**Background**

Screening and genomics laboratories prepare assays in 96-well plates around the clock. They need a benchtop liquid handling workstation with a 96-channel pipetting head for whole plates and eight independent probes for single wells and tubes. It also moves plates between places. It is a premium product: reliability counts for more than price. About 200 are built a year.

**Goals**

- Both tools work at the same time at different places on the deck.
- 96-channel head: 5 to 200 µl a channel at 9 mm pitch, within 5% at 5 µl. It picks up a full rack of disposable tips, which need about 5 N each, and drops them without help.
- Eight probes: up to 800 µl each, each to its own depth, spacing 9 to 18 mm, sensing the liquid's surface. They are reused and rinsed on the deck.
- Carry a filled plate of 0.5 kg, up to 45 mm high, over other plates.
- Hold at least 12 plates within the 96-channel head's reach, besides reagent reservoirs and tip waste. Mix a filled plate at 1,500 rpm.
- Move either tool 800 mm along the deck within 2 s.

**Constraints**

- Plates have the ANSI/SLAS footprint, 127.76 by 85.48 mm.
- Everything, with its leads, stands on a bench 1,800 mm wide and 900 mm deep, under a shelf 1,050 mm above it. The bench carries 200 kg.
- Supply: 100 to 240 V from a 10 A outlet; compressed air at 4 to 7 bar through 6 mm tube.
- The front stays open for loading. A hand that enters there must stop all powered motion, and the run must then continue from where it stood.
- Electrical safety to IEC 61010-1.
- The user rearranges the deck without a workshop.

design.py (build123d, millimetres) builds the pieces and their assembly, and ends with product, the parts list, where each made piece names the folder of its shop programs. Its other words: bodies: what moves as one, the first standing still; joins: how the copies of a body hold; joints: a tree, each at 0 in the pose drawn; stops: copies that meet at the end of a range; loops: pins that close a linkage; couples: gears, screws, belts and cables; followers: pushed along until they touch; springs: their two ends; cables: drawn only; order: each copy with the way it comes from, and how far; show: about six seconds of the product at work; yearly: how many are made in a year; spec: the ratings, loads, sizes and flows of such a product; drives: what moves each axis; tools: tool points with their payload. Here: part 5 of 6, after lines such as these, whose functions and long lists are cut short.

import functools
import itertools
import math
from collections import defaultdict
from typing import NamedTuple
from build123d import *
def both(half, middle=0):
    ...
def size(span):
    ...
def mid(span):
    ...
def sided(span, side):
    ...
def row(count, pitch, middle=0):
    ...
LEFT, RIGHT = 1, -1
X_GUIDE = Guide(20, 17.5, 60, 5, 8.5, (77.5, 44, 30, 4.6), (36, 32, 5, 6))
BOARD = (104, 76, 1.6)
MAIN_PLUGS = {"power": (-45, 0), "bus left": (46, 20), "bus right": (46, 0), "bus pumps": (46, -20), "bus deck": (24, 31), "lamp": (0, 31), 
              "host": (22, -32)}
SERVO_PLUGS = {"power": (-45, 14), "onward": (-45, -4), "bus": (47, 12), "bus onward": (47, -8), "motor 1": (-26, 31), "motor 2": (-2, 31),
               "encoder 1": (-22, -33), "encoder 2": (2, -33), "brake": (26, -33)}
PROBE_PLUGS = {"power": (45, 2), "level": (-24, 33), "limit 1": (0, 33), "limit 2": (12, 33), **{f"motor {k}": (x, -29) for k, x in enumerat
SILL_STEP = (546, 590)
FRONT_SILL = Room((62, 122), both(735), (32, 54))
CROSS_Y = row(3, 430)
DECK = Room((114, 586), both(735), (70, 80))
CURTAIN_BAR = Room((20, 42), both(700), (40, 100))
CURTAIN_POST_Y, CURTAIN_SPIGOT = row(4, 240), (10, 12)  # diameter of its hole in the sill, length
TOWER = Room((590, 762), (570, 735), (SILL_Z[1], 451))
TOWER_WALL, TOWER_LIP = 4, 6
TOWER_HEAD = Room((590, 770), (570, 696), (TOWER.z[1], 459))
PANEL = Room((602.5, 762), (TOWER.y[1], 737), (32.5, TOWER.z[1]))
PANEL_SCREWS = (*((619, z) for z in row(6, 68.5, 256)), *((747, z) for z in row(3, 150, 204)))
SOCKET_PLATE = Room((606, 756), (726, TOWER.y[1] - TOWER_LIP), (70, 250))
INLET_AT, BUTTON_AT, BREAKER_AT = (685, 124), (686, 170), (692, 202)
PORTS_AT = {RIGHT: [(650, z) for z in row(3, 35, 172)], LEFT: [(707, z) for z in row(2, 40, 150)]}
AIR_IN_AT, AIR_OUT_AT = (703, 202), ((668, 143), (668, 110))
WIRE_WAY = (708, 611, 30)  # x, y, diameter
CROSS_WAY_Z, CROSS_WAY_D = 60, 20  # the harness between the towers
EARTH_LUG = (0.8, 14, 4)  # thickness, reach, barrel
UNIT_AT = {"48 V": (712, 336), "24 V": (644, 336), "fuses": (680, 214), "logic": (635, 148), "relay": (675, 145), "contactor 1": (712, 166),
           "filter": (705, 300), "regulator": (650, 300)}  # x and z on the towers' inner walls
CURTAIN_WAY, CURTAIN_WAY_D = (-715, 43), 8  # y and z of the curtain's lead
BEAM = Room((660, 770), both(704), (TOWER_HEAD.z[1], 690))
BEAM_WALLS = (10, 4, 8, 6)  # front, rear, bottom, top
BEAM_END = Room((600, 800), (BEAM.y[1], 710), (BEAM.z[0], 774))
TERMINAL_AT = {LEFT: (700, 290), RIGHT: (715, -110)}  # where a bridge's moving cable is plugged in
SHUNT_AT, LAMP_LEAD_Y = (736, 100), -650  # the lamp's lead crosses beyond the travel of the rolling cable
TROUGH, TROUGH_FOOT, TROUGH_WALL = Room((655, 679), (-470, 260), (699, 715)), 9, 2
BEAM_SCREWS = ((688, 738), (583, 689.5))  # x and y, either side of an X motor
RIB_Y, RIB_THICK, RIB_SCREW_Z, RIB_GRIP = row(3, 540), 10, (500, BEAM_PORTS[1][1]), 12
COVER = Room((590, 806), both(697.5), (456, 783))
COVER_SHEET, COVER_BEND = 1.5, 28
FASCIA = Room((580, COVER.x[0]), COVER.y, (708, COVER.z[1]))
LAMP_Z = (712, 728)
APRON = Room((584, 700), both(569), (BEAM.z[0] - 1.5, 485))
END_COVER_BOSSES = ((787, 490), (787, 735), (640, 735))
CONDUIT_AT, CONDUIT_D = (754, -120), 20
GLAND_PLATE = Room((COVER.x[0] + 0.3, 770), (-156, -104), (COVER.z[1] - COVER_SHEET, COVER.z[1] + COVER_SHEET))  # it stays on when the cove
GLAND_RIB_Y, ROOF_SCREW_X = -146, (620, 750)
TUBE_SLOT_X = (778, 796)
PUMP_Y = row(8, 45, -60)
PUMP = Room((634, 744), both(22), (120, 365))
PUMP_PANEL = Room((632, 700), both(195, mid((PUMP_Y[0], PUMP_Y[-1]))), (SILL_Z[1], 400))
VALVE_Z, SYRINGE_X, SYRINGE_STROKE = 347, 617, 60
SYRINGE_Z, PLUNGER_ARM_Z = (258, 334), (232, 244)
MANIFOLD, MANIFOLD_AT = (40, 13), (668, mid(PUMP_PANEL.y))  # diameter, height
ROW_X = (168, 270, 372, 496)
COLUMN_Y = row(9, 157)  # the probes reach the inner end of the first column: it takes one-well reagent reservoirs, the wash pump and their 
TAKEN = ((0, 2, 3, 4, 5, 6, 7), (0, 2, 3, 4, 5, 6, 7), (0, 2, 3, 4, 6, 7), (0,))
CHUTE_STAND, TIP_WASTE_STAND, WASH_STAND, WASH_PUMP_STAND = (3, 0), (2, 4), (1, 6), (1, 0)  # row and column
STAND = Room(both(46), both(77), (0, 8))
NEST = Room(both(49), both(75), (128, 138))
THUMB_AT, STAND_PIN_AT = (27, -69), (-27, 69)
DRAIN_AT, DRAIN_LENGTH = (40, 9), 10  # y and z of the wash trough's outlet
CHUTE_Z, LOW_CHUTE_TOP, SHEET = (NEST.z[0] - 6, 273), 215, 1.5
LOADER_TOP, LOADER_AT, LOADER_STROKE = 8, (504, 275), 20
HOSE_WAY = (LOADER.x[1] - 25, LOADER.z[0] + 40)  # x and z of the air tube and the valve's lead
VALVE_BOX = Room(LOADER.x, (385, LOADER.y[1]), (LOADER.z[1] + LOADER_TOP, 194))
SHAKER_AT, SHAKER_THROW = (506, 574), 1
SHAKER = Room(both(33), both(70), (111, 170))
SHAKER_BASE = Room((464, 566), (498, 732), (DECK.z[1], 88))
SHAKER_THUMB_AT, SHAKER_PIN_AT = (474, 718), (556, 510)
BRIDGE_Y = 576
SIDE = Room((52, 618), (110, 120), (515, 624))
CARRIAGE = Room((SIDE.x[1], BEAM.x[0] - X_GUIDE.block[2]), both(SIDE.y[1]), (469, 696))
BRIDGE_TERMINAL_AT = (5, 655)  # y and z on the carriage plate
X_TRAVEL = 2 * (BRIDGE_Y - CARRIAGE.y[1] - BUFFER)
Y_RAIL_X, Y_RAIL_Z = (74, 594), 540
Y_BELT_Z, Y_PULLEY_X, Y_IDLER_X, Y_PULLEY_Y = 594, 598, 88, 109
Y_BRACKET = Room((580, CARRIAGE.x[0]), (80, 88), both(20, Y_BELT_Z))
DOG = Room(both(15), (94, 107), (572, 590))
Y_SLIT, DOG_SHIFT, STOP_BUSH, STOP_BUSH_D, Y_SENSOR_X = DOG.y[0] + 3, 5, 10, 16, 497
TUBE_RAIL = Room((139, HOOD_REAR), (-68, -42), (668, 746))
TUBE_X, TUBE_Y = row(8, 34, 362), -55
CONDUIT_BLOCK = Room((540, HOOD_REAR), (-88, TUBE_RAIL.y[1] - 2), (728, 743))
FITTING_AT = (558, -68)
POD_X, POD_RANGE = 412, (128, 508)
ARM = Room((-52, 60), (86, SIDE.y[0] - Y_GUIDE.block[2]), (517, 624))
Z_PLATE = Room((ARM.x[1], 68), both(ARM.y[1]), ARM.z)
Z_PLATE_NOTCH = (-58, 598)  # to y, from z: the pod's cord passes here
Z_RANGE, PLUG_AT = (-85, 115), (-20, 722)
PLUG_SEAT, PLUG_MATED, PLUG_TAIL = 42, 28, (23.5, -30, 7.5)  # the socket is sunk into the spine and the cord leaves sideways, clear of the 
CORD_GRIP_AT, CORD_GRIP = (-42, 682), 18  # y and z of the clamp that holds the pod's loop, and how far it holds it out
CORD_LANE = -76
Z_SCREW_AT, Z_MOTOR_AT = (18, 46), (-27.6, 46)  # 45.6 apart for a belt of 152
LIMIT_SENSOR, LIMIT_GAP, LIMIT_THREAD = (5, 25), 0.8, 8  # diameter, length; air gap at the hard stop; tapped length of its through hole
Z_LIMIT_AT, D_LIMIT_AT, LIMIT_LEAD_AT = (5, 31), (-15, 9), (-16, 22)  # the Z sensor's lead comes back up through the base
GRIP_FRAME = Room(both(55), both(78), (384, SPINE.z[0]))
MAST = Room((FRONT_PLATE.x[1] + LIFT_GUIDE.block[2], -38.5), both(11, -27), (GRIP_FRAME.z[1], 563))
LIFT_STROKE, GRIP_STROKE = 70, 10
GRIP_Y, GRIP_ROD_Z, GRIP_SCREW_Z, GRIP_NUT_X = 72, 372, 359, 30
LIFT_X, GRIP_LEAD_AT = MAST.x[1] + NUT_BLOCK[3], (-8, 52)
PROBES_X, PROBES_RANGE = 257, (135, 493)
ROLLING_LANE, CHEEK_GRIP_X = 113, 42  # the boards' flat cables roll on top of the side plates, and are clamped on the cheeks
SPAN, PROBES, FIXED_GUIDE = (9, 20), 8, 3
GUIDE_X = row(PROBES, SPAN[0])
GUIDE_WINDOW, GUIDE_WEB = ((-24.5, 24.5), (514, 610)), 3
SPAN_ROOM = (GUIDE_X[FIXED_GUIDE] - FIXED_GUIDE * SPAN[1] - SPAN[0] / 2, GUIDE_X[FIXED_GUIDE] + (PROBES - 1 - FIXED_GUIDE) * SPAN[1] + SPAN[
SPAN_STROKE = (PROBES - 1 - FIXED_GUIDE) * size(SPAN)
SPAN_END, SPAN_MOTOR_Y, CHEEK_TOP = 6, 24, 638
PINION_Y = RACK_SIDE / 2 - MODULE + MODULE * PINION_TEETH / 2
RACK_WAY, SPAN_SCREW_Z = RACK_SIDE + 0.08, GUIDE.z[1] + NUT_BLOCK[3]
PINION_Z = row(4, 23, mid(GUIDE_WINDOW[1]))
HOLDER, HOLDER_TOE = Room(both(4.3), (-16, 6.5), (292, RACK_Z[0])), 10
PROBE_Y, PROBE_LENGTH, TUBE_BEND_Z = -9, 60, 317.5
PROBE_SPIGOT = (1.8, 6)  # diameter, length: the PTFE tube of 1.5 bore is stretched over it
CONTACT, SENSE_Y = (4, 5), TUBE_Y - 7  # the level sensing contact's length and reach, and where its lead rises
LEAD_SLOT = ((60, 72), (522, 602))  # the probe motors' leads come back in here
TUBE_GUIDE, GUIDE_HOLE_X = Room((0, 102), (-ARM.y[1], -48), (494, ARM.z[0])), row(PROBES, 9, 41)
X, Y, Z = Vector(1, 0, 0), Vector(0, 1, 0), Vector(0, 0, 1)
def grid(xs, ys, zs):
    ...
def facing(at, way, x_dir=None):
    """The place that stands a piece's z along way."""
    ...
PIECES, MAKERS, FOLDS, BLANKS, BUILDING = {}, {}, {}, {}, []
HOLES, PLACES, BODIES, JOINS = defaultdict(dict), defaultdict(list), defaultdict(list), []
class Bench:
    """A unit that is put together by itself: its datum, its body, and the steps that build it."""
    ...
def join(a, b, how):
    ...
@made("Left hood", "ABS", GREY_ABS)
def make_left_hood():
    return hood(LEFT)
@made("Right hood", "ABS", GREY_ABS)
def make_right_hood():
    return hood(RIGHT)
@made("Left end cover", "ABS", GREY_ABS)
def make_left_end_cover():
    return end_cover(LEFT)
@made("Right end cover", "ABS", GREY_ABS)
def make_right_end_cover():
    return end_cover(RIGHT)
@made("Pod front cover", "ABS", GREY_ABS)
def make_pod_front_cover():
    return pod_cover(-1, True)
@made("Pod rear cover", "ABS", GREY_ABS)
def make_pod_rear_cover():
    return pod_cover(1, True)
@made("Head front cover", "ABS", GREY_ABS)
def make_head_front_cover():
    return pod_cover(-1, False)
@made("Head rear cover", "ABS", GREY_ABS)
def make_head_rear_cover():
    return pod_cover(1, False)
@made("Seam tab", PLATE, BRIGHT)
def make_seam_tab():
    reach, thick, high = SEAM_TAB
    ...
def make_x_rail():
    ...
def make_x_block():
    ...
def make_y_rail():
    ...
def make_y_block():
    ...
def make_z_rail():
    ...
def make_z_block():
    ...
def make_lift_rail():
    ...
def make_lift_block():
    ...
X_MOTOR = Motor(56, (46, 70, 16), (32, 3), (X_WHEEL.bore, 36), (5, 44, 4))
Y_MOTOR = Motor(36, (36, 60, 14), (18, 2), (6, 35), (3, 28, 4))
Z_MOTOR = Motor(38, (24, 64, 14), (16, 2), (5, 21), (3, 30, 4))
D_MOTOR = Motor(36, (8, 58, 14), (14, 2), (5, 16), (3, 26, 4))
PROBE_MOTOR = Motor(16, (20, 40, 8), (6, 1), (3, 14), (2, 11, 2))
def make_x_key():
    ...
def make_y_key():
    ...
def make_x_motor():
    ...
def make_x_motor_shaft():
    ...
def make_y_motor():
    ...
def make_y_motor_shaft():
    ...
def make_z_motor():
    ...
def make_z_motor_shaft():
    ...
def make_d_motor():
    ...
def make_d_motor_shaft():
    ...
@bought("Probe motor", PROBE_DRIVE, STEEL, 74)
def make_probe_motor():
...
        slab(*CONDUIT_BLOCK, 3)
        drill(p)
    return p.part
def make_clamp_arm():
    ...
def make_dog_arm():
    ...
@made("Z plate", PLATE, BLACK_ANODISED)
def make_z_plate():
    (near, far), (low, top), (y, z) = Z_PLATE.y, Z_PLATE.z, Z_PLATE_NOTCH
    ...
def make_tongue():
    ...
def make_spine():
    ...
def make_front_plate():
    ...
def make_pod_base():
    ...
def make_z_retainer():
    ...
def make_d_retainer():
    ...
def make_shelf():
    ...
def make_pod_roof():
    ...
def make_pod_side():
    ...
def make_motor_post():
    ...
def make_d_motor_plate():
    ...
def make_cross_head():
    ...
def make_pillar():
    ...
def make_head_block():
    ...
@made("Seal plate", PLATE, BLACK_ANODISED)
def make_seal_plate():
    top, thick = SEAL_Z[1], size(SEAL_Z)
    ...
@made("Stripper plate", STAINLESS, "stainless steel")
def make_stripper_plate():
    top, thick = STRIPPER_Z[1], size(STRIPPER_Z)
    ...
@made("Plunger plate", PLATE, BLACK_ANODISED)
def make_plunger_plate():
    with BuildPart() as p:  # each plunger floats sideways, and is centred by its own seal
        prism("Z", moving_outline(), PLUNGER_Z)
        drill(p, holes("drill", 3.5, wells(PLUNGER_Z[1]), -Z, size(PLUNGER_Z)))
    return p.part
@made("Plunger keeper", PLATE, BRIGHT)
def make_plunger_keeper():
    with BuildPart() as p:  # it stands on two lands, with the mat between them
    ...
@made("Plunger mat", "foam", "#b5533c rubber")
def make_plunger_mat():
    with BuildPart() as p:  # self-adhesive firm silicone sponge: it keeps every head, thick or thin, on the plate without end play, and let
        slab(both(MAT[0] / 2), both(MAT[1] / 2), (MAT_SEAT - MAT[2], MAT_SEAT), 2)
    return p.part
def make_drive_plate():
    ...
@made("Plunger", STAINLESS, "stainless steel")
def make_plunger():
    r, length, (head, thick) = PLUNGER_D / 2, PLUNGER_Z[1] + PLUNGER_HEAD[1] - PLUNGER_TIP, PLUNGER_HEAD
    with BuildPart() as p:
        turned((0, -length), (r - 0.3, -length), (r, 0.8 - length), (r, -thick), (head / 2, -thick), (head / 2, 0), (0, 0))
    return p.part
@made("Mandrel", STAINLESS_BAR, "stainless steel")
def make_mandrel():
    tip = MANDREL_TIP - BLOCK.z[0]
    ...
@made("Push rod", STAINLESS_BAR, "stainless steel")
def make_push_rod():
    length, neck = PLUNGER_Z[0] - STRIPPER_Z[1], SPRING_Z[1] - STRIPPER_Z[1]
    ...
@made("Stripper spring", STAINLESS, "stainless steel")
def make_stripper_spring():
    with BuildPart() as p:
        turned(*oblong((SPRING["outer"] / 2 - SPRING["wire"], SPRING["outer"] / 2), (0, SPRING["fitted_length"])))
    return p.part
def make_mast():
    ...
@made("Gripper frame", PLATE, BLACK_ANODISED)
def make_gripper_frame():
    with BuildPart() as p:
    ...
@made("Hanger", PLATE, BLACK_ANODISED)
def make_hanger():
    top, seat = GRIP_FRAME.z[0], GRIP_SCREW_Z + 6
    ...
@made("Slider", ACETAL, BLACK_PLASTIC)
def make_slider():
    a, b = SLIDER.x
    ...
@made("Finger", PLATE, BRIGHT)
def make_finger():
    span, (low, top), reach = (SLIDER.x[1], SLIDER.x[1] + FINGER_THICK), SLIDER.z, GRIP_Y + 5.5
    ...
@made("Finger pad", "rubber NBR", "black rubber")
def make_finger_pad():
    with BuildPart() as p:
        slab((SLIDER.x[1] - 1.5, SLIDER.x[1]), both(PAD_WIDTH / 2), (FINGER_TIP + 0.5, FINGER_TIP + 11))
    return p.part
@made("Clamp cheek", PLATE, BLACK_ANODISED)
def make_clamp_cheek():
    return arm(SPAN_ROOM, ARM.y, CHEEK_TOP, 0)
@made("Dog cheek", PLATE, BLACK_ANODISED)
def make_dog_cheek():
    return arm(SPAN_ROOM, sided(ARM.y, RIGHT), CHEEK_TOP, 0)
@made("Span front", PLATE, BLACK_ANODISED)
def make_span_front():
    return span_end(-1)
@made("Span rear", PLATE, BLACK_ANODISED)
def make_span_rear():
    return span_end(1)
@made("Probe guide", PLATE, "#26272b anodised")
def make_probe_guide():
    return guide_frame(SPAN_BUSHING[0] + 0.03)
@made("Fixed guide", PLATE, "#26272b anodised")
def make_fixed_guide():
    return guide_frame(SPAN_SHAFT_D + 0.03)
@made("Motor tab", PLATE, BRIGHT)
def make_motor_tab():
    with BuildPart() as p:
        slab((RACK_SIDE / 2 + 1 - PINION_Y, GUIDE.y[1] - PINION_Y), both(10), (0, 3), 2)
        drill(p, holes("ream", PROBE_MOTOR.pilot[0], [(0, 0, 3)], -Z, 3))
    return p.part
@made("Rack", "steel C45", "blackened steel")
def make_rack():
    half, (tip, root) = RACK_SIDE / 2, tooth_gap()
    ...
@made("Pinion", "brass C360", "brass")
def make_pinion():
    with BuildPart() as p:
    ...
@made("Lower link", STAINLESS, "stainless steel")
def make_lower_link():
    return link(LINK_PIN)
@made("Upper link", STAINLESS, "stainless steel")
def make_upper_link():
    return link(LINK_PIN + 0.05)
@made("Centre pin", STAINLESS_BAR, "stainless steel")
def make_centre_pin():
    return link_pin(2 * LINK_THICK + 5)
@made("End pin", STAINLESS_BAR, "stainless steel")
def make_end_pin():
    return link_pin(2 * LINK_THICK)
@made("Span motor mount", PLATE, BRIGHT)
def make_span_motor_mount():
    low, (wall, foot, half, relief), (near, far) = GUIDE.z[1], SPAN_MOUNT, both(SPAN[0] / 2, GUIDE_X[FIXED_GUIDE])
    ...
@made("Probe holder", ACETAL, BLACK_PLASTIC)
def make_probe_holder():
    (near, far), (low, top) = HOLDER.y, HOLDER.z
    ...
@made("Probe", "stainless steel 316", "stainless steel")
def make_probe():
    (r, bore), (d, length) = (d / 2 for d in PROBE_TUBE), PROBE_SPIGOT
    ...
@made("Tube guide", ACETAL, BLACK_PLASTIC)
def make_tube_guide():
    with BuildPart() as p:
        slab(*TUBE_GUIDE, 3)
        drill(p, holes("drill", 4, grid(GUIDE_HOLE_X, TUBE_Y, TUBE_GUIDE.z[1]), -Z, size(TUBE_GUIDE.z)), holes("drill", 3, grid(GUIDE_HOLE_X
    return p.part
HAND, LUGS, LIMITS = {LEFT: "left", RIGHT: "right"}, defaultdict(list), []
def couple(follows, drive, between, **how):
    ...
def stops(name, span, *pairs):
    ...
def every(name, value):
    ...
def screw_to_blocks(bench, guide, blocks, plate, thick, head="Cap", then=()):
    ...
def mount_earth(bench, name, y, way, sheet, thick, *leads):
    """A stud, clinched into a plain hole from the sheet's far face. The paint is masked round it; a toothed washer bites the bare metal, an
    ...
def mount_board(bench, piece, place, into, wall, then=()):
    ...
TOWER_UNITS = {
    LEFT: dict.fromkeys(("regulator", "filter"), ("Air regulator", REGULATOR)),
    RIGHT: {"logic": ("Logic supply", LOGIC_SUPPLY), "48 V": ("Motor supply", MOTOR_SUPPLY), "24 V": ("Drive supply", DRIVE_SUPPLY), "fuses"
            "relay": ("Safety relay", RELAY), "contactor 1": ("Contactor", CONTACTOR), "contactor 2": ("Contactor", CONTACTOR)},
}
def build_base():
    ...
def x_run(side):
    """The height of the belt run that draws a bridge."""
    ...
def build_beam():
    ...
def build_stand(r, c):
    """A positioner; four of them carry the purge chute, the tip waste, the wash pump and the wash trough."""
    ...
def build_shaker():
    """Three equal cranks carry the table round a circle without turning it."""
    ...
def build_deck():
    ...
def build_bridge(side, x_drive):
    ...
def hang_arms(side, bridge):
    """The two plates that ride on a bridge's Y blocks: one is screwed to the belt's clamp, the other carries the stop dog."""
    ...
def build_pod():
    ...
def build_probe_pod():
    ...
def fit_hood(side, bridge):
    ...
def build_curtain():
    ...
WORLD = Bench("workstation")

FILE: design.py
def build_workstation(bench):
    base, rear, front, bars, track, towers = build_base()
    bench.take(base)
    unit, beam, x_blocks, x_drives, beam_ends, ribs = build_beam()
    bench.take(unit)
    for side, (_, _, head, _) in towers.items():
        bench.screw(6, grid(BEAM_SCREWS[0], sided(BEAM_SCREWS[1], side), BEAM.z[0]), Z, beam, head, BEAM_WALLS[2], wall=size(TOWER_HEAD.z))
        bench.steps[-1]["travel"] = size(BEAM.z) + 20
    unit, deck = build_deck()
    bench.take(unit, Z, 30)
    for copy, y in zip(bars, CROSS_Y):
        bench.screw(5, grid((220, 322, 430), y, DECK.z[0]), Z, deck, copy, size(DECK.z), "Flush")
    bench.screw(5, grid(mid(SILL_STEP), (-640, -130, 130, 640), DECK.z[0]), Z, deck, rear, size(DECK.z), "Flush", wall=13, bite=10)
    for r, columns in enumerate(TAKEN):
        for c in columns:
            unit, stand = build_stand(r, c)
            bench.take(unit, Z, 20)
            bench.stud("Thumb screw", [(ROW_X[r] + THUMB_AT[0], COLUMN_Y[c] + THUMB_AT[1], DECK.z[1])], Z, deck, size(DECK.z), stand, STAND.z[1])
            if (r, c) == TIP_WASTE_STAND:  # it is drawn out to the rear
                join(bench.put("Tip bin", unit.datum, X, 100), stand, "rests")
    unit, stand = build_shaker()
    bench.take(unit, Z, 20)
    bench.slip([(*SHAKER_PIN_AT, DECK.z[1])], -Z, deck, size(DECK.z))
    bench.stud("Thumb screw", [(*SHAKER_THUMB_AT, DECK.z[1])], Z, deck, size(DECK.z), stand, size(SHAKER_BASE.z))

    bridges = {}
    for side in HAND:
        unit, bridges[side] = build_bridge(side, x_drives[side])
        bench.take(unit, -X, 120)
        for level, away in enumerate((-Z, Z)):
            screw_to_blocks(bench, X_GUIDE, x_blocks[side][level::2], bridges[side]["carriage"], size(CARRIAGE.x), then=[-X * 60, away * 120])
        spots = grid(CARRIAGE.x[1], both(16, side * BRIDGE_Y), both(6.5, x_run(side)))
        bench.screw(3, spots, -X, bridges[side]["carriage"], x_drives[side][-1], size(CARRIAGE.x) - 3.5, sunk=3.5, bite=8, then=[-X * 60, -side * Z * 120])
    for side, hand in HAND.items():
        buffers = bridges[side]["buffers"]
        stops(f"{hand} X", (0, X_TRAVEL), (buffers[side], beam_ends[side]), (buffers[-side], bridges[-side]["buffers"][side]))
        for roller in bridges[side]["rollers"]:
            couple(roller.body, f"{hand} X", (roller, track), friction=True)
    rider, arms = hang_arms(LEFT, bridges[LEFT])
    unit, plate = build_pod()
    rider.take(unit, Z, 460)
    for s, copy in arms.items():
        rider.screw(4, grid(Z_PLATE.x[0], s * mid(ARM.y), (Y_RAIL_Z, 565, 613 if s == LEFT else Z_PLATE_NOTCH[1] - 10)), X, plate, copy, size(Z_PLATE.x), "Flush")
    rider, cheeks = hang_arms(RIGHT, bridges[RIGHT])
    for s, copy in cheeks.items():
        mount_board(rider, "Probe board", facing((mid(SPAN_ROOM), s * ARM.y[0], CHEEK_TOP - 41), -s * Y), copy, size(ARM.y), then=[-s * Y * 30, Z * 200])
    unit, ends = build_probe_pod()
    rider.take(unit, Z, 460)
    for (end, plate), (s, copy) in itertools.product(ends.items(), cheeks.items()):
        rider.screw(4, grid(SPAN_ROOM[end > 0], s * mid(ARM.y), (540, 612)), end * X, plate, copy, SPAN_END, "Flush", bite=6)
    for side in HAND:
        fit_hood(side, bridges[side])

    apron = bench.put("Apron", way=-Z, travel=30)
    bench.screw(4, grid(APRON.x[1] - 10, (-520, -300, 300, 520), BEAM.z[0]), -Z, apron, beam, SHEET, "Button", wall=BEAM_WALLS[2], bite=7)
    for side, hand in HAND.items():
        unit, y = Bench(f"{hand} end cover"), side * BEAM_END.y[1]
        cover = unit.put(f"{hand.title()} end cover")
        bosses = unit.puts("Cover boss", [facing((x, y, z), side * Y) for x, z in END_COVER_BOSSES], way=-side * Y)
        bench.take(unit, side * Y)
        for boss, (x, z) in zip(bosses, END_COVER_BOSSES):
            join(boss, cover, "glue")
            bench.screw(4, [(x, y, z)], -side * Y, beam_ends[side], boss, size(BEAM_END.y), bite=10, then=[-side * Y * 20, (Z if z > BEAM.z[1] else X) * 80])
    unit, roof, back = Bench("gland plate"), COVER.z[1] - COVER_SHEET, COVER.x[1] - COVER_SHEET
    strip = unit.put("Gland plate")
    unit.put("Beam gland", Pos(*CONDUIT_AT, GLAND_PLATE.z[1]))
    unit.put("Gland nut", Pos(*CONDUIT_AT, roof - 4), -Z, 10)
    bench.take(unit)
    bench.screw(4, grid(ROOF_SCREW_X, GLAND_RIB_Y, roof), Z, strip, ribs[-1], size(GLAND_PLATE.z), "Button")
    cover = bench.put("Beam cover", way=X, travel=240)
    for rib, y in zip(ribs, RIB_Y):
        bench.screw(4, grid(ROOF_SCREW_X, y, roof), Z, cover, rib, COVER_SHEET, "Button")
        bench.screw(4, grid(back, y, (540, 725)), X, cover, rib, COVER_SHEET, "Button")
    unit = Bench("fascia")
    fascia = unit.put("Fascia")
    join(unit.put("Status lamp", way=-X), fascia, "glue")
    bench.take(unit, Z, 90)
    for rib, y in zip(ribs, RIB_Y):
        bench.screw(4, grid(COVER.x[0], y, (740, 768)), -X, fascia, rib, size(FASCIA.x), "Flush", bite=6)
    for side, (_, post, _, sockets) in towers.items():
        unit = Bench("earthed panel") if side == RIGHT else bench
        panel = unit.put(f"{HAND[side].title()} tower panel", way=side * Y)
        if side == RIGHT:
            mount_earth(unit, "panel", -PANEL.y[1], Y, panel, size(PANEL.y), -Z)
            bench.take(unit, -Y)
        bench.screw(4, [(x, side * PANEL.y[0], z) for x, z in PANEL_SCREWS], side * Y, panel, post, size(PANEL.y), "Button", wall=TOWER_LIP, bite=4)
    for socket in towers[LEFT][3]:
        join(bench.put("Data plug", socket.place, Y), socket, "press")
    bench.take(build_curtain(), -X)
    d, deep = CURTAIN_SPIGOT
    for spot in grid(FRONT_SILL.x[0], CURTAIN_POST_Y, mid(FRONT_SILL.z)):
        bench.hole(front, "blind", d, spot, X, deep + 1)
        bench.grub(5, 6, spot + X * deep / 2 + Z * (d / 2 - 0.05), Z, front, size(FRONT_SILL.z) / 2 - d / 2 + 0.05)
    for copy, (start, end) in ((front, FRONT_SILL.x), (rear, SILL_STEP), (towers[RIGHT][1], (TOWER.x[0], TOWER.x[0] + TOWER_WALL))):
        bench.hole(copy, "drill", CURTAIN_WAY_D, (start, *CURTAIN_WAY), X, end - start)


build_workstation(WORLD)

def finished(name):
    """A piece's entry; a bought one lists the tapped holes that screws go into."""
    entry = dict(PIECES[name])
    tapped = [{"male": False, "d": h.d, "pitch": h.pitch, "from": list(h.at), "to": [round(a + w * h.depth, 3) for a, w in zip(h.at, h.way)]} for h in HOLES[name].values() if h.kind == "thread"]
    if tapped and "bought" in entry:
        entry["threads"] = entry.get("threads", []) + tapped
    return entry


# ================================================================ cables and tubes
CABLES = []
LEAD, PALE_TUBE, AIR_TUBE, WIRE, EARTH = "black rubber", "#d5d6d8 plastic", "#1c1c1e plastic", "#5a5c60 plastic", "green plastic"


def route(d, finish, *way, bend=None, origin=(0, 0, 0)):
    """A cable from corner to corner, each one rounded. A name among the corners is the body that holds those after it;
    corners are measured from the origin, but for those of a socket."""
    body, corners = "frame", []
    for item in way:
        if isinstance(item, str):
            body = item
        else:
            corners.append((body, item if isinstance(item, Vector) else Vector(item) + origin))
    legs = [b - a for (_, a), (_, b) in zip(corners, corners[1:])]
    wanted = [0, *((bend or 4 * d) * math.tan(math.radians(a.get_angle(b)) / 2) for a, b in zip(legs, legs[1:])), 0]
    share = [min(1, leg.length / (a + b + 1e-9)) for leg, a, b in zip(legs, wanted, wanted[1:])]
    through = [(corners[0][0], corners[0][1], legs[0])]
    for k, (body, corner) in enumerate(corners[1:-1], 1):
        reach = wanted[k] * min(share[k - 1 : k + 1])
        through += [(body, corner - legs[k - 1].normalized() * reach, legs[k - 1]), (body, corner + legs[k].normalized() * reach, legs[k])]
    through.append((*corners[-1], legs[-1]))
    kept = [stop for stop, onward in zip(through, through[1:]) if (onward[1] - stop[1]).length > d] + through[-1:]
    if kept[0] is not through[0]:
        kept[0] = through[0]
    CABLES.append({"d": d, "finish": finish, "through": [[b, [round(v, 1) for v in p], [round(v, 3) + 0 for v in w.normalized()]] for b, p, w in kept]})


def socket(board, name, rise=20):
    """The two corners by which a lead comes down onto a board's plug."""
    piece, k = board.split("-")
    at = {"Main board": MAIN_PLUGS, "Servo board": SERVO_PLUGS, "Probe board": PROBE_PLUGS}[piece][name]
    return [(PLACES[piece][int(k) - 1] * Pos(*at, BOARD[2] + z)).position for z in (rise, 0)]


def terminal(side, k, rise=19):
    """The two corners by which a lead comes down onto a terminal block."""
    x, y = TERMINAL_AT[side]
    return [Vector(x, row(5, 9, y)[k], BEAM.z[1] + TERMINALS[2] + z) for z in (rise, 0)]


MAIN, POD_SERVO, POD_DRIVER = "Main board-1", "Servo board-3", "Probe board-1"
BRIDGE_SERVO, PROBE_DRIVER = {LEFT: "Servo board-1", RIGHT: "Servo board-2"}, {LEFT: "Probe board-2", RIGHT: "Probe board-3"}


def onto(name, dx, dz, out):
    """The two corners by which a lead comes straight onto a unit in a tower, from so far out."""
    side = LEFT if name in TOWER_UNITS[LEFT] else RIGHT
    (x, z), face = UNIT_AT[name], TOWER.y[0] + TOWER_WALL + TOWER_UNITS[side][name][1][2]
    return [Vector(x + dx, side * y, z + dz) for y in (face + out, face)]


def lug(name, k=0):
    """The three corners by which an earth wire comes into its lug."""
    (place, way), (_, reach, barrel) = LUGS[name][k], EARTH_LUG
    bend, end = [(place * Pos(x, 0, barrel / 2)).position for x in (reach + 12, reach)]
    return [bend + way * 40, bend, end]


def cross_lane(k, y):
    """One of six places in the harness between the towers."""
    return Vector(mid(TOWER.x), y, CROSS_WAY_Z) + Vector(5.5, 0, 0).rotate(Axis.Y, -60 * k)


def riser(k, top):
    """One of eight places in the way up from the right tower through the beam."""
    dx, dy = (row(4, 6)[k], 0.5) if k < 4 else (row(4, 4.6)[k - 4], 7)
    x, y = WIRE_WAY[0] + dx, -WIRE_WAY[1] - dy
    return [Vector(x, y - 20, 390), Vector(x, y, 435), Vector(x, y, top)]


def wire_mains():
    plate = -SOCKET_PLATE.y[1]
    route(4, LEAD, (685, plate + 32, 130), (685, -680, 130), (692, -680, 194), (692, plate + 30, 194))
    route(4, LEAD, (686, plate + 30, 210), (686, -682, 210), *onto("logic", 0, 38, 56))
    route(4, LEAD, (698, plate + 30, 210), (698, -680, 210), *onto("contactor 1", 0, 22, 26))
    route(4, LEAD, *onto("contactor 1", 0, -22, 18)[::-1], *onto("contactor 2", 0, 22, 18))
    route(4, LEAD, *onto("contactor 2", 16, -22, 24)[::-1], *onto("48 V", 24, -94, 53))
    route(4, LEAD, *onto("48 V", 14, -94, 40)[::-1], *onto("24 V", -24, -94, 30))
    route(3, EARTH, (678, plate + 32, 108), (678, -682, 108), (614, -682, 60), *lug("inlet"))
    for k, name in enumerate(("plate", "panel")):
        route(3, EARTH, *lug("bond", k)[::-1], *[(666, -660, 76), (652, -690, 120)][: 2 * k], *lug(name))


def wire_right_tower():
    back, sockets = 9 - SOCKET_PLATE.y[1], PORTS_AT[RIGHT]
    route(5, LEAD, *onto("48 V", -17, -74, 20)[::-1], *onto("fuses", 15, 0, 21))
    route(6, LEAD, *onto("24 V", 14, -72, 20)[::-1], *onto("fuses", -10, 0, 31))
    route(4, LEAD, *onto("logic", 10, 22, 74)[::-1], *onto("relay", 0, 25, 18))
    for name, dz in (("contactor 1", 38), ("contactor 2", -34)):
        route(4, WIRE, *onto("relay", 6, dz, 14)[::-1], *onto(name, 0, 0, 44))
    route(4, LEAD, (BUTTON_AT[0], back + 5, BUTTON_AT[1]), (BUTTON_AT[0], -700, BUTTON_AT[1]), *onto("relay", 0, 8, 16))
    route(4, LEAD, (26, CURTAIN_BAR.y[0], 46), (26, *CURTAIN_WAY), (645, *CURTAIN_WAY), (645, -705, 98), *onto("relay", 0, -47, 22))
    route(6, LEAD, *onto("fuses", 34, 0, 50)[::-1], *riser(2, 725), *socket(BRIDGE_SERVO[RIGHT], "power", 28))
    route(5, LEAD, *onto("fuses", 25, 0, 46)[::-1], *riser(1, 732), *terminal(RIGHT, 4, 24))
    route(4, LEAD, *onto("logic", -12, 22, 50)[::-1], (623, -658, 290), *riser(0, 738), *socket(MAIN, "power", 41))
    route(4, WIRE, *onto("relay", 0, 47, 16)[::-1], (675, -680, 260), *riser(3, 746), *socket(MAIN, "safety", 49))
    for k, ((x, z), name) in enumerate(zip(sockets[::-1], ("host", "bus deck"))):
        route(4, WIRE, (x, back, z + 5), (x, 8 * k - 704, z + 5), (x, 8 * k - 704, 290), *riser(4 + k, 752), *socket(MAIN, name, 55))
    (x, low), (_, middle), _ = sockets
    route(4, WIRE, (x, back, middle - 5), (x, -700, middle - 5), (x, -700, low + 5), (x, back, low + 5))

    # Between the towers: power and bus for the pumps, power and bus for the deck, and the loader's valve
    down = lambda k, x, y: [(x, y, 110), cross_lane(k, y)]
    left = lambda k, dz, port: [cross_lane(k, 650), *(Vector(port[0], y, port[1] + dz) for y in (685, -back))]
    pump = lambda x, y, z=0: Vector(x, y, PUMP.z[0] - z)
    valve_port, deck_port = PORTS_AT[LEFT]
    route(4, WIRE, (x, back, low - 5), (x, -700, low - 5), cross_lane(0, -695), *left(0, 5, deck_port))
    route(4, LEAD, *onto("fuses", -22, 0, 66)[::-1], *down(5, 658, -670), *left(5, -5, deck_port))
    route(4, WIRE, *socket(MAIN, "valve", 60)[::-1], *riser(7, 757)[::-1], (636, -680, 280), *down(4, 636, -680), *left(4, 0, valve_port))
    first = PUMP_Y[0] - 6
    route(4, WIRE, *socket(MAIN, "bus pumps", 55)[::-1], *riser(6, 752)[::-1], (630, -688, 280), *down(1, 630, -688), cross_lane(1, first), pump(700, first, 20), pump(700, first))
    for lane, dx, k in ((2, -30, 0), (3, -38, PROBES // 2)):
        y = PUMP_Y[k] - 6
        route(5, LEAD, *onto("fuses", dx, 0, 66)[::-1], *down(lane, 680 + dx, -670), cross_lane(lane, y), pump(660, y, 20), pump(660, y))
    for k, (a, b) in enumerate(itertools.pairwise(PUMP_Y), 1):  # from pump to pump: the bus with the logic supply through all, the motors' power through each four
        for d, finish, x in ((4, WIRE, 700), (5, LEAD, 660))[: 1 if k == PROBES // 2 else 2]:
            route(d, finish, pump(x, a + 6), pump(x, a + 6, 24), pump(x, b - 6, 24), pump(x, b - 6))


def wire_beam():
    x, y, _ = WIRE_WAY
    shunt = lambda dy: Vector(SHUNT_AT[0], SHUNT_AT[1] + dy, BEAM.z[1] + 26)
    for side, name in ((RIGHT, "onward"), (LEFT, "power")):
        route(5, LEAD, *socket(BRIDGE_SERVO[side], name, 34)[::-1], shunt(side * 100), shunt(side * (SHUNT[0] / 2 - 8)))
    route(4, WIRE, (FASCIA.x[0] + 6, LAMP_LEAD_Y, mid(LAMP_Z)), (687, LAMP_LEAD_Y, mid(LAMP_Z)), *socket(MAIN, "lamp", 23.4))
    for side, board in BRIDGE_SERVO.items():
        motor = x_motor_at(side)
        route(4, WIRE, *socket(MAIN, f"bus {HAND[side]}", 26)[::-1], *socket(board, "bus", 26))
        for d, name, dx, at in ((4, "motor 1", -3, 730), (2.5, "encoder 1", 2, 755)):
            route(d, LEAD, *socket(board, name, 24)[::-1], (x + dx, side * (y - 7), 720), (x + dx, side * (y - 7), 665), (at, side * 595, 640), (at, side * 595, motor.Z), (at, motor.Y - side * X_MOTOR.d / 2, motor.Z))
        route(2, WIRE, (BEAM.x[0] + 19, side * BRIDGE_Y, 698), (692, side * BRIDGE_Y, 698), (720, side * 490, 712), *socket(board, "encoder 1", 16))
        for k, (d, name) in enumerate(((4, "motor 2"), (2.5, "encoder 2"), (4, "bus onward"), (4, "onward"))[: 4 if side == LEFT else 3]):
            route(d, WIRE, *socket(board, name, 30)[::-1], *terminal(side, k))
    route(4, LEAD, *terminal(RIGHT, 3)[::-1], *terminal(LEFT, 4))
    for k, y in enumerate(PUMP_Y):
        lane, (u, v, _) = CONDUIT_AT[1] + row(len(PUMP_Y), 3)[k], Vector(5.5, 0, 0).rotate(Axis.Z, 45 * k) + CONDUIT_AT
        route(2.5, PALE_TUBE, (SYRINGE_X, y, 2 * VALVE_Z - SYRINGE_Z[1]), (SYRINGE_X, y, 420), (mid(TUBE_SLOT_X), lane, 420), (mid(TUBE_SLOT_X), lane, 710), (u, v, 750), (u, v, COVER.z[1]), bend=25)
        way, middle = Vector(1, 0, 0).rotate(Axis.Z, 45 * k + 22.5), Vector(*MANIFOLD_AT, PUMP_PANEL.z[1] + MANIFOLD[1] / 2)
        inlet, port = PUMP_Y[-1 - k] + 8, middle + way * MANIFOLD[0]
        route(2.5, PALE_TUBE, (SYRINGE_X, inlet, 2 * VALVE_Z - SYRINGE_Z[1]), (SYRINGE_X, inlet, middle.Z), *([(port.X, inlet, middle.Z)] if way.X > -0.9 else []), port, middle + way * MANIFOLD[0] / 2)
    x, y = TERMINAL_AT[RIGHT]
    route(6, WIRE, (x + TERMINALS[1] / 2, y, 700), (CONDUIT_AT[0], y, 700), (*CONDUIT_AT, 750), (*CONDUIT_AT, COVER.z[1]))
    CABLES.append({"d": CONDUIT_D, "finish": LEAD, "through": [
        ["frame", [*CONDUIT_AT, GLAND_PLATE.z[1] + 2], [0, 0, 1]], ["frame", [679, -130, 888], [-0.97, -0.2, 0.1]], ["right bridge", [507, -400, 910], [0, -1, 0.08]],
        ["right bridge", [545, -590, 872], [0.2, -0.6, -0.77]], ["right bridge", [FITTING_AT[0], FITTING_AT[1] - BRIDGE_Y, CONDUIT_BLOCK.z[1] + 36], [0, 0, -1]]]})


def wire_bridges():
    left, right, (x, y), (by, bz) = Vector(0, BRIDGE_Y, 0), Vector(0, -BRIDGE_Y, 0), FITTING_AT, BRIDGE_TERMINAL_AT
    mouth, (tx, ty), lane, floor = (x, y, CONDUIT_BLOCK.z[0]), TERMINAL_AT[LEFT], mid(TROUGH.x), TROUGH.z[0] + TROUGH_WALL + 2
    face, (under, over) = CARRIAGE.x[0] - TERMINALS[2], both(TERMINALS[1] / 2, bz)
    route(4, WIRE, Vector(tx - TERMINALS[1] / 2, ty, floor), Vector(lane, ty, floor), (lane, -560, floor), (lane, -560, 750),
          "left bridge", (lane, -80, 750), (face + 10, by + 15, 750), (face + 10, by + 15, over), origin=left, bend=23)
    tail, grip = Vector(POD_X + PLUG_SEAT, *PLUG_AT) + PLUG_TAIL, CORD_GRIP_AT[0]
    route(6, LEAD, "left bridge", (face + 4, by - 5, over), (face + 4, by - 5, 716), (face, grip, 716), (face, grip, 505), "left carriage", (tail.X + 16, CORD_LANE, 505), (tail.X + 16, CORD_LANE, 600),
          "pod", (tail.X, CORD_LANE, 680), (tail.X, CORD_LANE, tail.Z), tuple(tail), origin=left, bend=21)
    route(6, WIRE, "right bridge", (x + 4, y, mouth[2]), (x + 4, y, bz), (x + 4, by - 15, bz), (face, by - 15, bz), origin=right, bend=20)
    for hand, origin in (("left", left), ("right", right)):
        end = Y_BRACKET.y[0] - sum(Y_MOTOR.stack[:2]) + 4
        route(4, LEAD, f"{hand} bridge", (face + 6, by + 18, under), (face + 6, by + 18, 628), (Y_PULLEY_X, end, 628), (Y_PULLEY_X, end, Y_BELT_Z + Y_MOTOR.d / 2), origin=origin)
        route(2, WIRE, f"{hand} bridge", (face + 13, by - 18, under), (face + 13, by - 18, 619), (face + 13, -103, 619), (Y_SENSOR_X, -103, 619), (Y_SENSOR_X, -103, DOG.z[1] + 21), origin=origin)
    for s, board in PROBE_DRIVER.items():
        clamp, (low, high), y0 = PROBES_X + CHEEK_GRIP_X, (SIDE.z[1] + 2, CHEEK_TOP + CORD_GRIP), s * ROLLING_LANE
        above, plug = socket(board, "power", 14)
        route(4, WIRE, "right bridge", (face + 6, by + s * (TERMINALS[0] / 2 - 8), bz), (face + 6, s * 70, bz), (face + 6, y0, low), (190, y0, low),
              "right carriage", (190, y0, high), (clamp, y0, high), Vector(clamp, above.Y, high), above, plug, origin=right, bend=15)
    for k, (gx, clip, hole) in enumerate(zip(GUIDE_X, TUBE_X, GUIDE_HOLE_X)):
        lane, hx, gx = TUBE_RAIL.y[1] - 4 - 2.5 * k, PROBES_X + hole, PROBES_X + gx
        bight = hx + math.copysign(50, hx - clip)  # slack for the pod's travel
        shoulder = HOLDER.z[0] + HOLDER_TOE  # the tube runs in one piece from the valve onto the probe
        route(2.5, PALE_TUBE, "right bridge", (x - 3, y + row(PROBES, 1.2)[k], mouth[2]), (x - 3, y, 708), (525, lane, 708), (505, lane, 738), (clip - 14, lane, 738),
              "right carriage", (hx, TUBE_Y, 672), (bight, TUBE_Y, 672), (bight, TUBE_Y, 646), (hx, TUBE_Y, 646), (hx, TUBE_Y, 460), (hx + 10 + 3 * k, -66, 330), (hx + 18, -70, 236),
              f"probe {k + 1}", (gx, -62, 236), (gx, -48, TUBE_BEND_Z), (gx, PROBE_Y, TUBE_BEND_Z), (gx, PROBE_Y, shoulder + PROBE_SPIGOT[1]), (gx, PROBE_Y, shoulder), origin=right, bend=40)
        sleeve, pin = HOLDER.z[0] - CONTACT[0] / 2, X * row(PROBES, 2)[k]  # the level sensing lead runs beside the tube
        route(1.2, PALE_TUBE, f"probe {k + 1}", (gx, PROBE_Y - CONTACT[1], sleeve), (gx, -44, sleeve), (gx, -59, 232), "right carriage", (hx + 18, -74, 232), (hx + 10 + 3 * k, -70, 330),
              (hx, SENSE_Y, 460), (hx, SENSE_Y, 530 + 2 * k), *(p + pin for p in socket(PROBE_DRIVER[RIGHT], "level", 10)), origin=right, bend=20)


def wire_pods():
    pod, feed = Vector(POD_X, BRIDGE_Y, 0), [(PLUG_SEAT - 9, *PLUG_AT), (18, *PLUG_AT)]
    zx, zy = Z_MOTOR_AT[0], Z_MOTOR_AT[1] - Z_MOTOR.d / 2
    z_limit, d_limit = [(sensor.place * Pos(0, 0, -LIMIT_SENSOR[1])).position for sensor in LIMITS]
    for d, board, name, *way in ((4, POD_SERVO, "power", *feed, (20, -34, 700), (20, -30, 630)), (2, POD_SERVO, "bus", *feed), (3, POD_DRIVER, "power", *feed, (30, -38, 690), (30, -38, 604), (1, -32, 604)),
                                 (3, POD_SERVO, "motor 1", (zx, zy, 645), (zx, -24, 645)), (2, POD_SERVO, "encoder 1", (zx - 2, zy + 1, 620), (zx - 2, 15, 622), (-33, -10, 634)),
                                 (2, POD_SERVO, "brake", (zx, zy, 704), (zx, -20, 700)), (3, POD_SERVO, "motor 2", (0, -D_MOTOR.d / 2, 670), (0, -30, 670)),
                                 (2, POD_SERVO, "encoder 2", (0, 1 - D_MOTOR.d / 2, 700), (0, -28, 700)), (2, POD_DRIVER, "motor 5", (LIFT_X, MAST.y[0] + 1, 610), (LIFT_X, -46, 610)),
                                 (2.5, POD_DRIVER, "limit 2", d_limit, (*D_LIMIT_AT, 596), (-8, -20, 596), (-8, -46, 596)),
                                 (2.5, POD_DRIVER, "limit 1", z_limit, (*Z_LIMIT_AT, 454.5), (*LIMIT_LEAD_AT, 454.5), (*LIMIT_LEAD_AT, 492), (-7, 10, 492), (-7, -30, 492))):
        route(d, WIRE, "pod", *way, *socket(board, name, 27.4 if name == "power" else 13), origin=pod)
    (x, y), out = GRIP_LEAD_AT, GRIP_FRAME.y[1] + 1.4
    for s, name, *way in ((LEFT, "motor 1", (-12, -42, 489), (-12, 30, 489), (x, y, 489)), (RIGHT, "motor 2", (x, -y, 494))):
        route(2, WIRE, "pod", *socket(POD_DRIVER, name, 13)[::-1], *way, (x, s * y, 455), (x, s * 72, 455), (-22, s * 72, 440), (-22, s * 72, 400), (18, s * 72, 400), (18, s * 72, 440), (0, s * out, 440),
              "gripper", (0, s * out, 360), (0, s * (GRIP_Y + 6), 330), origin=pod)
    pod = Vector(PROBES_X, -BRIDGE_Y, 0)
    for k, x in enumerate(GUIDE_X):
        s, a, z = (LEFT, RIGHT)[k % 2], 1 if k < PROBES / 2 else -1, PINION_Z[k // 2]
        end = x + a * (GUIDE_WEB / 2 + 3 + sum(PROBE_MOTOR.stack))
        wall, lane = SPAN_ROOM[a > 0], s * mid(LEAD_SLOT[0])
        turn = wall + a * (SPAN_END + 9)  # out through the guides' windows, so that no guide sweeps across it
        route(2, WIRE, "right carriage" if k == FIXED_GUIDE else f"guide {k + 1}", (end, s * PINION_Y, z), "right carriage", (turn, s * PINION_Y, z), (turn, lane, z), (wall - a * 12, lane, z),
              *socket(PROBE_DRIVER[s], f"motor {5 - k // 2}", 14), origin=pod)
    route(2, WIRE, "right carriage", (10, SPAN_MOTOR_Y + SCREW_MOTOR[0] / 2, SPAN_SCREW_Z), (10, 60, SPAN_SCREW_Z), *socket(PROBE_DRIVER[LEFT], "motor 1", 14), origin=pod)


def wire_left_tower():
    inner, outer, plug, (hole_x, hole_z) = SOCKET_PLATE.y[1] - 14, SOCKET_PLATE.y[1] + 18, SOCKET_PLATE.y[1] + 40, HOSE_WAY
    route(6, AIR_TUBE, (AIR_IN_AT[0], inner, AIR_IN_AT[1]), (AIR_IN_AT[0], 670, AIR_IN_AT[1]), *onto("filter", 0, -15, 51))
    route(6, AIR_TUBE, *onto("filter", 0, 15, 31)[::-1], *onto("regulator", 0, 15, 31))
    for (px, pz), start in zip(AIR_OUT_AT, (onto("regulator", 0, -15, 60), onto("filter", -12, 0, 40))):  # the second outlet is a spare, and seals itself
        route(6, AIR_TUBE, *start[::-1], (px, start[0].Y, pz), (px, inner, pz))
    (px, pz), (x, y), valve = AIR_OUT_AT[0], LOADER_AT, lambda at: [(at, mid(VALVE_BOX.y), z) for z in (hole_z, VALVE_BOX.z[0])]
    route(6, AIR_TUBE, (px, outer, pz), (px, 790, pz), (600, 800, 90), (hole_x + 10, 750, 110), (hole_x, 640, hole_z), *valve(hole_x), bend=40)
    for at in both(20, x):
        route(6, AIR_TUBE, (at, y + LOADER_CYLINDER.y[1], hole_z), *valve(at))
    (px, low), (_, high), (sx, sy), lying = *PORTS_AT[LEFT], SHAKER_AT, DECK.z[1] + 3
    port, corridor, lane = (sx + 16, sy + SHAKER.y[1] + 4, 129), mid((ROW_X[2], ROW_X[3])), mid((ROW_X[1], ROW_X[2]))
    route(5, LEAD, (px, plug, high), (px, 805, high), (690, 815, 90), (560, 790, 70), (port[0], 730, port[2]), port, bend=50)
    route(5, LEAD, (px, plug, low), (px, 805, low), (690, 815, 8), (corridor + 2, 800, 8), (corridor + 2, 755, 100), (corridor + 2, 560, lying), (corridor + 2, 130, lying), (500, 90, 190), (hole_x, 120, hole_z),
          (hole_x, 380, hole_z), *valve(hole_x - 14), bend=40)
    route(5, LEAD, (sx + SHAKER.x[0], sy - 50, 125), (corridor - 6, sy - 50, 125), (corridor - 6, sy - 130, lying), (corridor - 6, -530, lying), (ROW_X[1] + 20, -530, 110), (ROW_X[1] + 20, COLUMN_Y[0] + 58, 110), bend=30)
    gap, trough = mid(COLUMN_Y[6:8]), DECK.z[1] + NEST.z[1] + DRAIN_AT[1]
    route(4, PALE_TUBE, (ROW_X[1], COLUMN_Y[0] + 70, 148), (ROW_X[1], -520, 148), (lane, -480, 110), (lane, gap, 110), (ROW_X[1], gap, 150), (ROW_X[1], gap, trough), (ROW_X[1], COLUMN_Y[6] + DRAIN_AT[0] + DRAIN_LENGTH, trough), bend=13)


for harness in (wire_mains, wire_right_tower, wire_beam, wire_bridges, wire_pods, wire_left_tower):
    harness()


SHOW = [
    {"move": {"pod Z": 60, **every("probe", 150), "tip loader": LOADER_STROKE}, "seconds": 0.8},
    {"move": {"left X": BRIDGE_Y - COLUMN_Y[5], "left Y": ROW_X[1] - POD_X, "right X": BRIDGE_Y + COLUMN_Y[2], "right Y": ROW_X[2] - PROBES_X, "span": SPAN_STROKE, "tip loader": 0}, "seconds": 1.3},
    {"move": {"pod Z": -55, **every("probe", -6)}, "seconds": 0.9},
    {"move": {"dispense": 30, **every("syringe", 50)}, "seconds": 0.9},
    {"move": {"pod Z": 20, **every("probe", 90)}, "seconds": 0.6},
    {"move": {"left X": BRIDGE_Y - COLUMN_Y[4], "left Y": ROW_X[0] - POD_X, "right Y": ROW_X[0] - PROBES_X, "span": 0}, "seconds": 0.9},
    {"move": {"dispense": 0, **every("syringe", 0), **every("probe", 0), "gripper lift": LIFT_STROKE, "pod Z": 0, "side jaw": 1.6, "end jaw": 1.6}, "seconds": 0.9},
    {"move": {"grip": 7, "shaker": 720}, "seconds": 0.7},
]

if __name__ == "__main__":
    assembly = Compound(children=[
        *[place * make_rear_sill() for place in PLACES["Rear sill"]],  # Rear sill
        *[place * make_cross_bar() for place in PLACES["Cross bar"]],  # Cross bar
        *[place * make_front_sill() for place in PLACES["Front sill"]],  # Front sill
        *[place * make_track() for place in PLACES["Track"]],  # Track
        *[place * make_rear_foot() for place in PLACES["Rear foot"]],  # Rear foot
        *[place * make_front_foot() for place in PLACES["Front foot"]],  # Front foot
        *[place * make_pump_panel() for place in PLACES["Pump panel"]],  # Pump panel
        *[place * make_manifold() for place in PLACES["Manifold"]],  # Manifold
        *[place * make_pump_cheek() for place in PLACES["Pump cheek"]],  # Pump cheek
        *[place * make_harness_grommet() for place in PLACES["Harness grommet"]],  # Harness grommet
        *[place * make_pump() for place in PLACES["Pump"]],  # Pump
        *[place * make_pump_plunger() for place in PLACES["Pump plunger"]],  # Pump plunger
        *[place * make_syringe() for place in PLACES["Syringe"]],  # Syringe
        *[place * make_sill_end() for place in PLACES["Sill end"]],  # Sill end
        *[place * make_left_tower() for place in PLACES["Left tower"]],  # Left tower
        *[place * make_air_regulator() for place in PLACES["Air regulator"]],  # Air regulator
        *[place * make_air_plate() for place in PLACES["Air plate"]],  # Air plate
        *[place * make_data_socket() for place in PLACES["Data socket"]],  # Data socket
        *[place * make_air_coupling() for place in PLACES["Air coupling"]],  # Air coupling
        *[place * make_spare_outlet() for place in PLACES["Spare outlet"]],  # Spare outlet
        *[place * make_left_tower_head() for place in PLACES["Left tower head"]],  # Left tower head
        *[place * make_right_tower() for place in PLACES["Right tower"]],  # Right tower
        *[place * make_lead_grommet() for place in PLACES["Lead grommet"]],  # Lead grommet
        *[place * make_earth_stud() for place in PLACES["Earth stud"]],  # Earth stud
        *[place * make_earth_washer() for place in PLACES["Earth washer"]],  # Earth washer
        *[place * make_earth_lug() for place in PLACES["Earth lug"]],  # Earth lug
        *[place * make_earth_nut() for place in PLACES["Earth nut"]],  # Earth nut
        *[place * make_logic_supply() for place in PLACES["Logic supply"]],  # Logic supply
        *[place * make_motor_supply() for place in PLACES["Motor supply"]],  # Motor supply
        *[place * make_drive_supply() for place in PLACES["Drive supply"]],  # Drive supply
        *[place * make_fuse_block() for place in PLACES["Fuse block"]],  # Fuse block
        *[place * make_safety_relay() for place in PLACES["Safety relay"]],  # Safety relay
        *[place * make_contactor() for place in PLACES["Contactor"]],  # Contactor
        *[place * make_power_plate() for place in PLACES["Power plate"]],  # Power plate
        *[place * make_mains_inlet() for place in PLACES["Mains inlet"]],  # Mains inlet
        *[place * make_breaker() for place in PLACES["Breaker"]],  # Breaker
        *[place * make_stop_button() for place in PLACES["Stop button"]],  # Stop button
        *[place * make_right_tower_head() for place in PLACES["Right tower head"]],  # Right tower head
        *[place * make_beam() for place in PLACES["Beam"]],  # Beam
        *[place * make_x_rail() for place in PLACES["X rail"]],  # X rail
        *[place * make_x_block() for place in PLACES["X block"]],  # X block
        *[place * make_x_motor() for place in PLACES["X motor"]],  # X motor
        *[place * make_x_motor_shaft() for place in PLACES["X motor shaft"]],  # X motor shaft
        *[place * make_x_pulley() for place in PLACES["X pulley"]],  # X pulley
        *[place * make_x_key() for place in PLACES["X key"]],  # X key
        *[place * make_tensioner() for place in PLACES["Tensioner"]],  # Tensioner
        *[place * make_x_idler() for place in PLACES["X idler"]],  # X idler
        *[place * make_x_idler_axle() for place in PLACES["X idler axle"]],  # X idler axle
        *[place * make_x_belt() for place in PLACES["X belt"]],  # X belt
        *[place * make_home_sensor() for place in PLACES["Home sensor"]],  # Home sensor
        *[place * make_board_spacer() for place in PLACES["Board spacer"]],  # Board spacer
        *[place * make_servo_board() for place in PLACES["Servo board"]],  # Servo board
        *[place * make_terminal_block() for place in PLACES["Terminal block"]],  # Terminal block
        *[place * make_riser_grommet() for place in PLACES["Riser grommet"]],  # Riser grommet
        *[place * make_shunt_regulator() for place in PLACES["Shunt regulator"]],  # Shunt regulator
        *[place * make_cable_trough() for place in PLACES["Cable trough"]],  # Cable trough
        *[place * make_main_board() for place in PLACES["Main board"]],  # Main board
        *[place * make_left_beam_end() for place in PLACES["Left beam end"]],  # Left beam end
        *[place * make_right_beam_end() for place in PLACES["Right beam end"]],  # Right beam end
        *[place * make_cover_rib() for place in PLACES["Cover rib"]],  # Cover rib
        *[place * make_deck() for place in PLACES["Deck"]],  # Deck
        *[place * make_loader_end() for place in PLACES["Loader end"]],  # Loader end
        *[place * make_loader_side() for place in PLACES["Loader side"]],  # Loader side
        *[place * make_loader_top() for place in PLACES["Loader top"]],  # Loader top
        *[place * make_loader_cylinder() for place in PLACES["Loader cylinder"]],  # Loader cylinder
        *[place * make_loader_ram() for place in PLACES["Loader ram"]],  # Loader ram
        *[place * make_loader_nest() for place in PLACES["Loader nest"]],  # Loader nest
        *[place * make_air_valve() for place in PLACES["Air valve"]],  # Air valve
        *[place * make_valve_box() for place in PLACES["Valve box"]],  # Valve box
        *[place * make_valve_lid() for place in PLACES["Valve lid"]],  # Valve lid
        *[place * make_nest() for place in PLACES["Nest"]],  # Nest
        *[place * make_teach_button() for place in PLACES["Teach button"]],  # Teach button
        *[place * make_stand_leg() for place in PLACES["Stand leg"]],  # Stand leg
        *[place * make_stand_base() for place in PLACES["Stand base"]],  # Stand base
        *[place * make_dowel() for place in PLACES["Dowel"]],  # Dowel
        *[place * make_thumb_screw() for place in PLACES["Thumb screw"]],  # Thumb screw
        *[place * make_wash_pump() for place in PLACES["Wash pump"]],  # Wash pump
        *[place * make_wash_trough() for place in PLACES["Wash trough"]],  # Wash trough
        *[place * make_hose_nipple() for place in PLACES["Hose nipple"]],  # Hose nipple
        *[place * make_waste_ring() for place in PLACES["Waste ring"]],  # Waste ring
        *[place * make_tip_bin() for place in PLACES["Tip bin"]],  # Tip bin
        *[place * make_low_chute() for place in PLACES["Low chute"]],  # Low chute
        *[place * make_waste_shield() for place in PLACES["Waste shield"]],  # Waste shield
        *[place * make_waste_chute() for place in PLACES["Waste chute"]],  # Waste chute
        *[place * make_shaker_drive() for place in PLACES["Shaker drive"]],  # Shaker drive
        *[place * make_shaker_crank() for place in PLACES["Shaker crank"]],  # Shaker crank
        *[place * make_shaker_table() for place in PLACES["Shaker table"]],  # Shaker table
        *[place * make_shaker_jaw() for place in PLACES["Shaker jaw"]],  # Shaker jaw
        *[place * make_shaker_nest() for place in PLACES["Shaker nest"]],  # Shaker nest
        *[place * make_shaker_plinth() for place in PLACES["Shaker plinth"]],  # Shaker plinth
        *[place * make_shaker_base() for place in PLACES["Shaker base"]],  # Shaker base
        *[place * make_carriage_plate() for place in PLACES["Carriage plate"]],  # Carriage plate
        *[place * make_gusset() for place in PLACES["Gusset"]],  # Gusset
        *[place * make_x_clamp() for place in PLACES["X clamp"]],  # X clamp
        *[place * make_x_flag() for place in PLACES["X flag"]],  # X flag
        *[place * make_buffer() for place in PLACES["Buffer"]],  # Buffer
        *[place * make_cord_grip() for place in PLACES["Cord grip"]],  # Cord grip
        *[place * make_belt_side_plate() for place in PLACES["Belt side plate"]],  # Belt side plate
        *[place * make_y_rail() for place in PLACES["Y rail"]],  # Y rail
        *[place * make_y_block() for place in PLACES["Y block"]],  # Y block
        *[place * make_y_idler() for place in PLACES["Y idler"]],  # Y idler
        *[place * make_y_idler_axle() for place in PLACES["Y idler axle"]],  # Y idler axle
        *[place * make_y_bearing() for place in PLACES["Y bearing"]],  # Y bearing
        *[place * make_y_bearing_inner_ring() for place in PLACES["Y bearing inner ring"]],  # Y bearing inner ring
        *[place * make_trim() for place in PLACES["Trim"]],  # Trim
        *[place * make_leg() for place in PLACES["Leg"]],  # Leg
        *[place * make_sensor_side_plate() for place in PLACES["Sensor side plate"]],  # Sensor side plate
        *[place * make_stop_bush() for place in PLACES["Stop bush"]],  # Stop bush
        *[place * make_y_motor_bracket() for place in PLACES["Y motor bracket"]],  # Y motor bracket
        *[place * make_y_motor() for place in PLACES["Y motor"]],  # Y motor
        *[place * make_y_motor_shaft() for place in PLACES["Y motor shaft"]],  # Y motor shaft
        *[place * make_y_pulley() for place in PLACES["Y pulley"]],  # Y pulley

        *[place * make_y_key() for place in PLACES["Y key"]],  # Y key
        *[place * make_y_belt() for place in PLACES["Y belt"]],  # Y belt
        *[place * make_brow() for place in PLACES["Brow"]],  # Brow
        *[place * make_foot_bar() for place in PLACES["Foot bar"]],  # Foot bar
        *[place * make_roller_spacer() for place in PLACES["Roller spacer"]],  # Roller spacer
        *[place * make_roller() for place in PLACES["Roller"]],  # Roller
        *[place * make_roller_inner_ring() for place in PLACES["Roller inner ring"]],  # Roller inner ring
        *[place * make_rail_foot() for place in PLACES["Rail foot"]],  # Rail foot
        *[place * make_clamp_arm() for place in PLACES["Clamp arm"]],  # Clamp arm
        *[place * make_y_clamp() for place in PLACES["Y clamp"]],  # Y clamp
        *[place * make_dog_arm() for place in PLACES["Dog arm"]],  # Dog arm
        *[place * make_y_dog() for place in PLACES["Y dog"]],  # Y dog
        *[place * make_spine() for place in PLACES["Spine"]],  # Spine
        *[place * make_z_rail() for place in PLACES["Z rail"]],  # Z rail
        *[place * make_pod_base() for place in PLACES["Pod base"]],  # Pod base
        *[place * make_ball_bushing() for place in PLACES["Ball bushing"]],  # Ball bushing
        *[place * make_z_bearing() for place in PLACES["Z bearing"]],  # Z bearing
        *[place * make_z_bearing_inner_ring() for place in PLACES["Z bearing inner ring"]],  # Z bearing inner ring
        *[place * make_z_retainer() for place in PLACES["Z retainer"]],  # Z retainer
        *[place * make_pillar() for place in PLACES["Pillar"]],  # Pillar
        *[place * make_limit_sensor() for place in PLACES["Limit sensor"]],  # Limit sensor
        *[place * make_sensor_nut() for place in PLACES["Sensor nut"]],  # Sensor nut
        *[place * make_z_ball_screw() for place in PLACES["Z ball screw"]],  # Z ball screw
        *[place * make_z_ball_nut() for place in PLACES["Z ball nut"]],  # Z ball nut
        *[place * make_tongue() for place in PLACES["Tongue"]],  # Tongue
        *[place * make_z_lock_nut() for place in PLACES["Z lock nut"]],  # Z lock nut
        *[place * make_d_ball_screw() for place in PLACES["D ball screw"]],  # D ball screw
        *[place * make_d_ball_nut() for place in PLACES["D ball nut"]],  # D ball nut
        *[place * make_cross_head() for place in PLACES["Cross head"]],  # Cross head
        *[place * make_d_rod() for place in PLACES["D rod"]],  # D rod
        *[place * make_mast() for place in PLACES["Mast"]],  # Mast
        *[place * make_lift_rail() for place in PLACES["Lift rail"]],  # Lift rail
        *[place * make_lift_block() for place in PLACES["Lift block"]],  # Lift block
        *[place * make_lead_nut() for place in PLACES["Lead nut"]],  # Lead nut
        *[place * make_shelf() for place in PLACES["Shelf"]],  # Shelf
        *[place * make_d_bearing() for place in PLACES["D bearing"]],  # D bearing
        *[place * make_d_bearing_inner_ring() for place in PLACES["D bearing inner ring"]],  # D bearing inner ring
        *[place * make_d_retainer() for place in PLACES["D retainer"]],  # D retainer
        *[place * make_motor_post() for place in PLACES["Motor post"]],  # Motor post
        *[place * make_screw_motor() for place in PLACES["Screw motor"]],  # Screw motor
        *[place * make_lead_screw() for place in PLACES["Lead screw"]],  # Lead screw
        *[place * make_d_lock_nut() for place in PLACES["D lock nut"]],  # D lock nut
        *[place * make_d_coupling() for place in PLACES["D coupling"]],  # D coupling
        *[place * make_d_motor_plate() for place in PLACES["D motor plate"]],  # D motor plate
        *[place * make_d_motor() for place in PLACES["D motor"]],  # D motor
        *[place * make_d_motor_shaft() for place in PLACES["D motor shaft"]],  # D motor shaft
        *[place * make_drive_plate() for place in PLACES["Drive plate"]],  # Drive plate
        *[place * make_pod_roof() for place in PLACES["Pod roof"]],  # Pod roof
        *[place * make_z_motor() for place in PLACES["Z motor"]],  # Z motor
        *[place * make_z_motor_shaft() for place in PLACES["Z motor shaft"]],  # Z motor shaft
        *[place * make_top_bearing() for place in PLACES["Top bearing"]],  # Top bearing
        *[place * make_top_bearing_inner_ring() for place in PLACES["Top bearing inner ring"]],  # Top bearing inner ring
        *[place * make_z_motor_pulley() for place in PLACES["Z motor pulley"]],  # Z motor pulley
        *[place * make_z_pulley() for place in PLACES["Z pulley"]],  # Z pulley
        *[place * make_z_belt() for place in PLACES["Z belt"]],  # Z belt
        *[place * make_z_block() for place in PLACES["Z block"]],  # Z block
        *[place * make_front_plate() for place in PLACES["Front plate"]],  # Front plate
        *[place * make_pod_side() for place in PLACES["Pod side"]],  # Pod side
        *[place * make_probe_board() for place in PLACES["Probe board"]],  # Probe board
        *[place * make_head_block() for place in PLACES["Head block"]],  # Head block
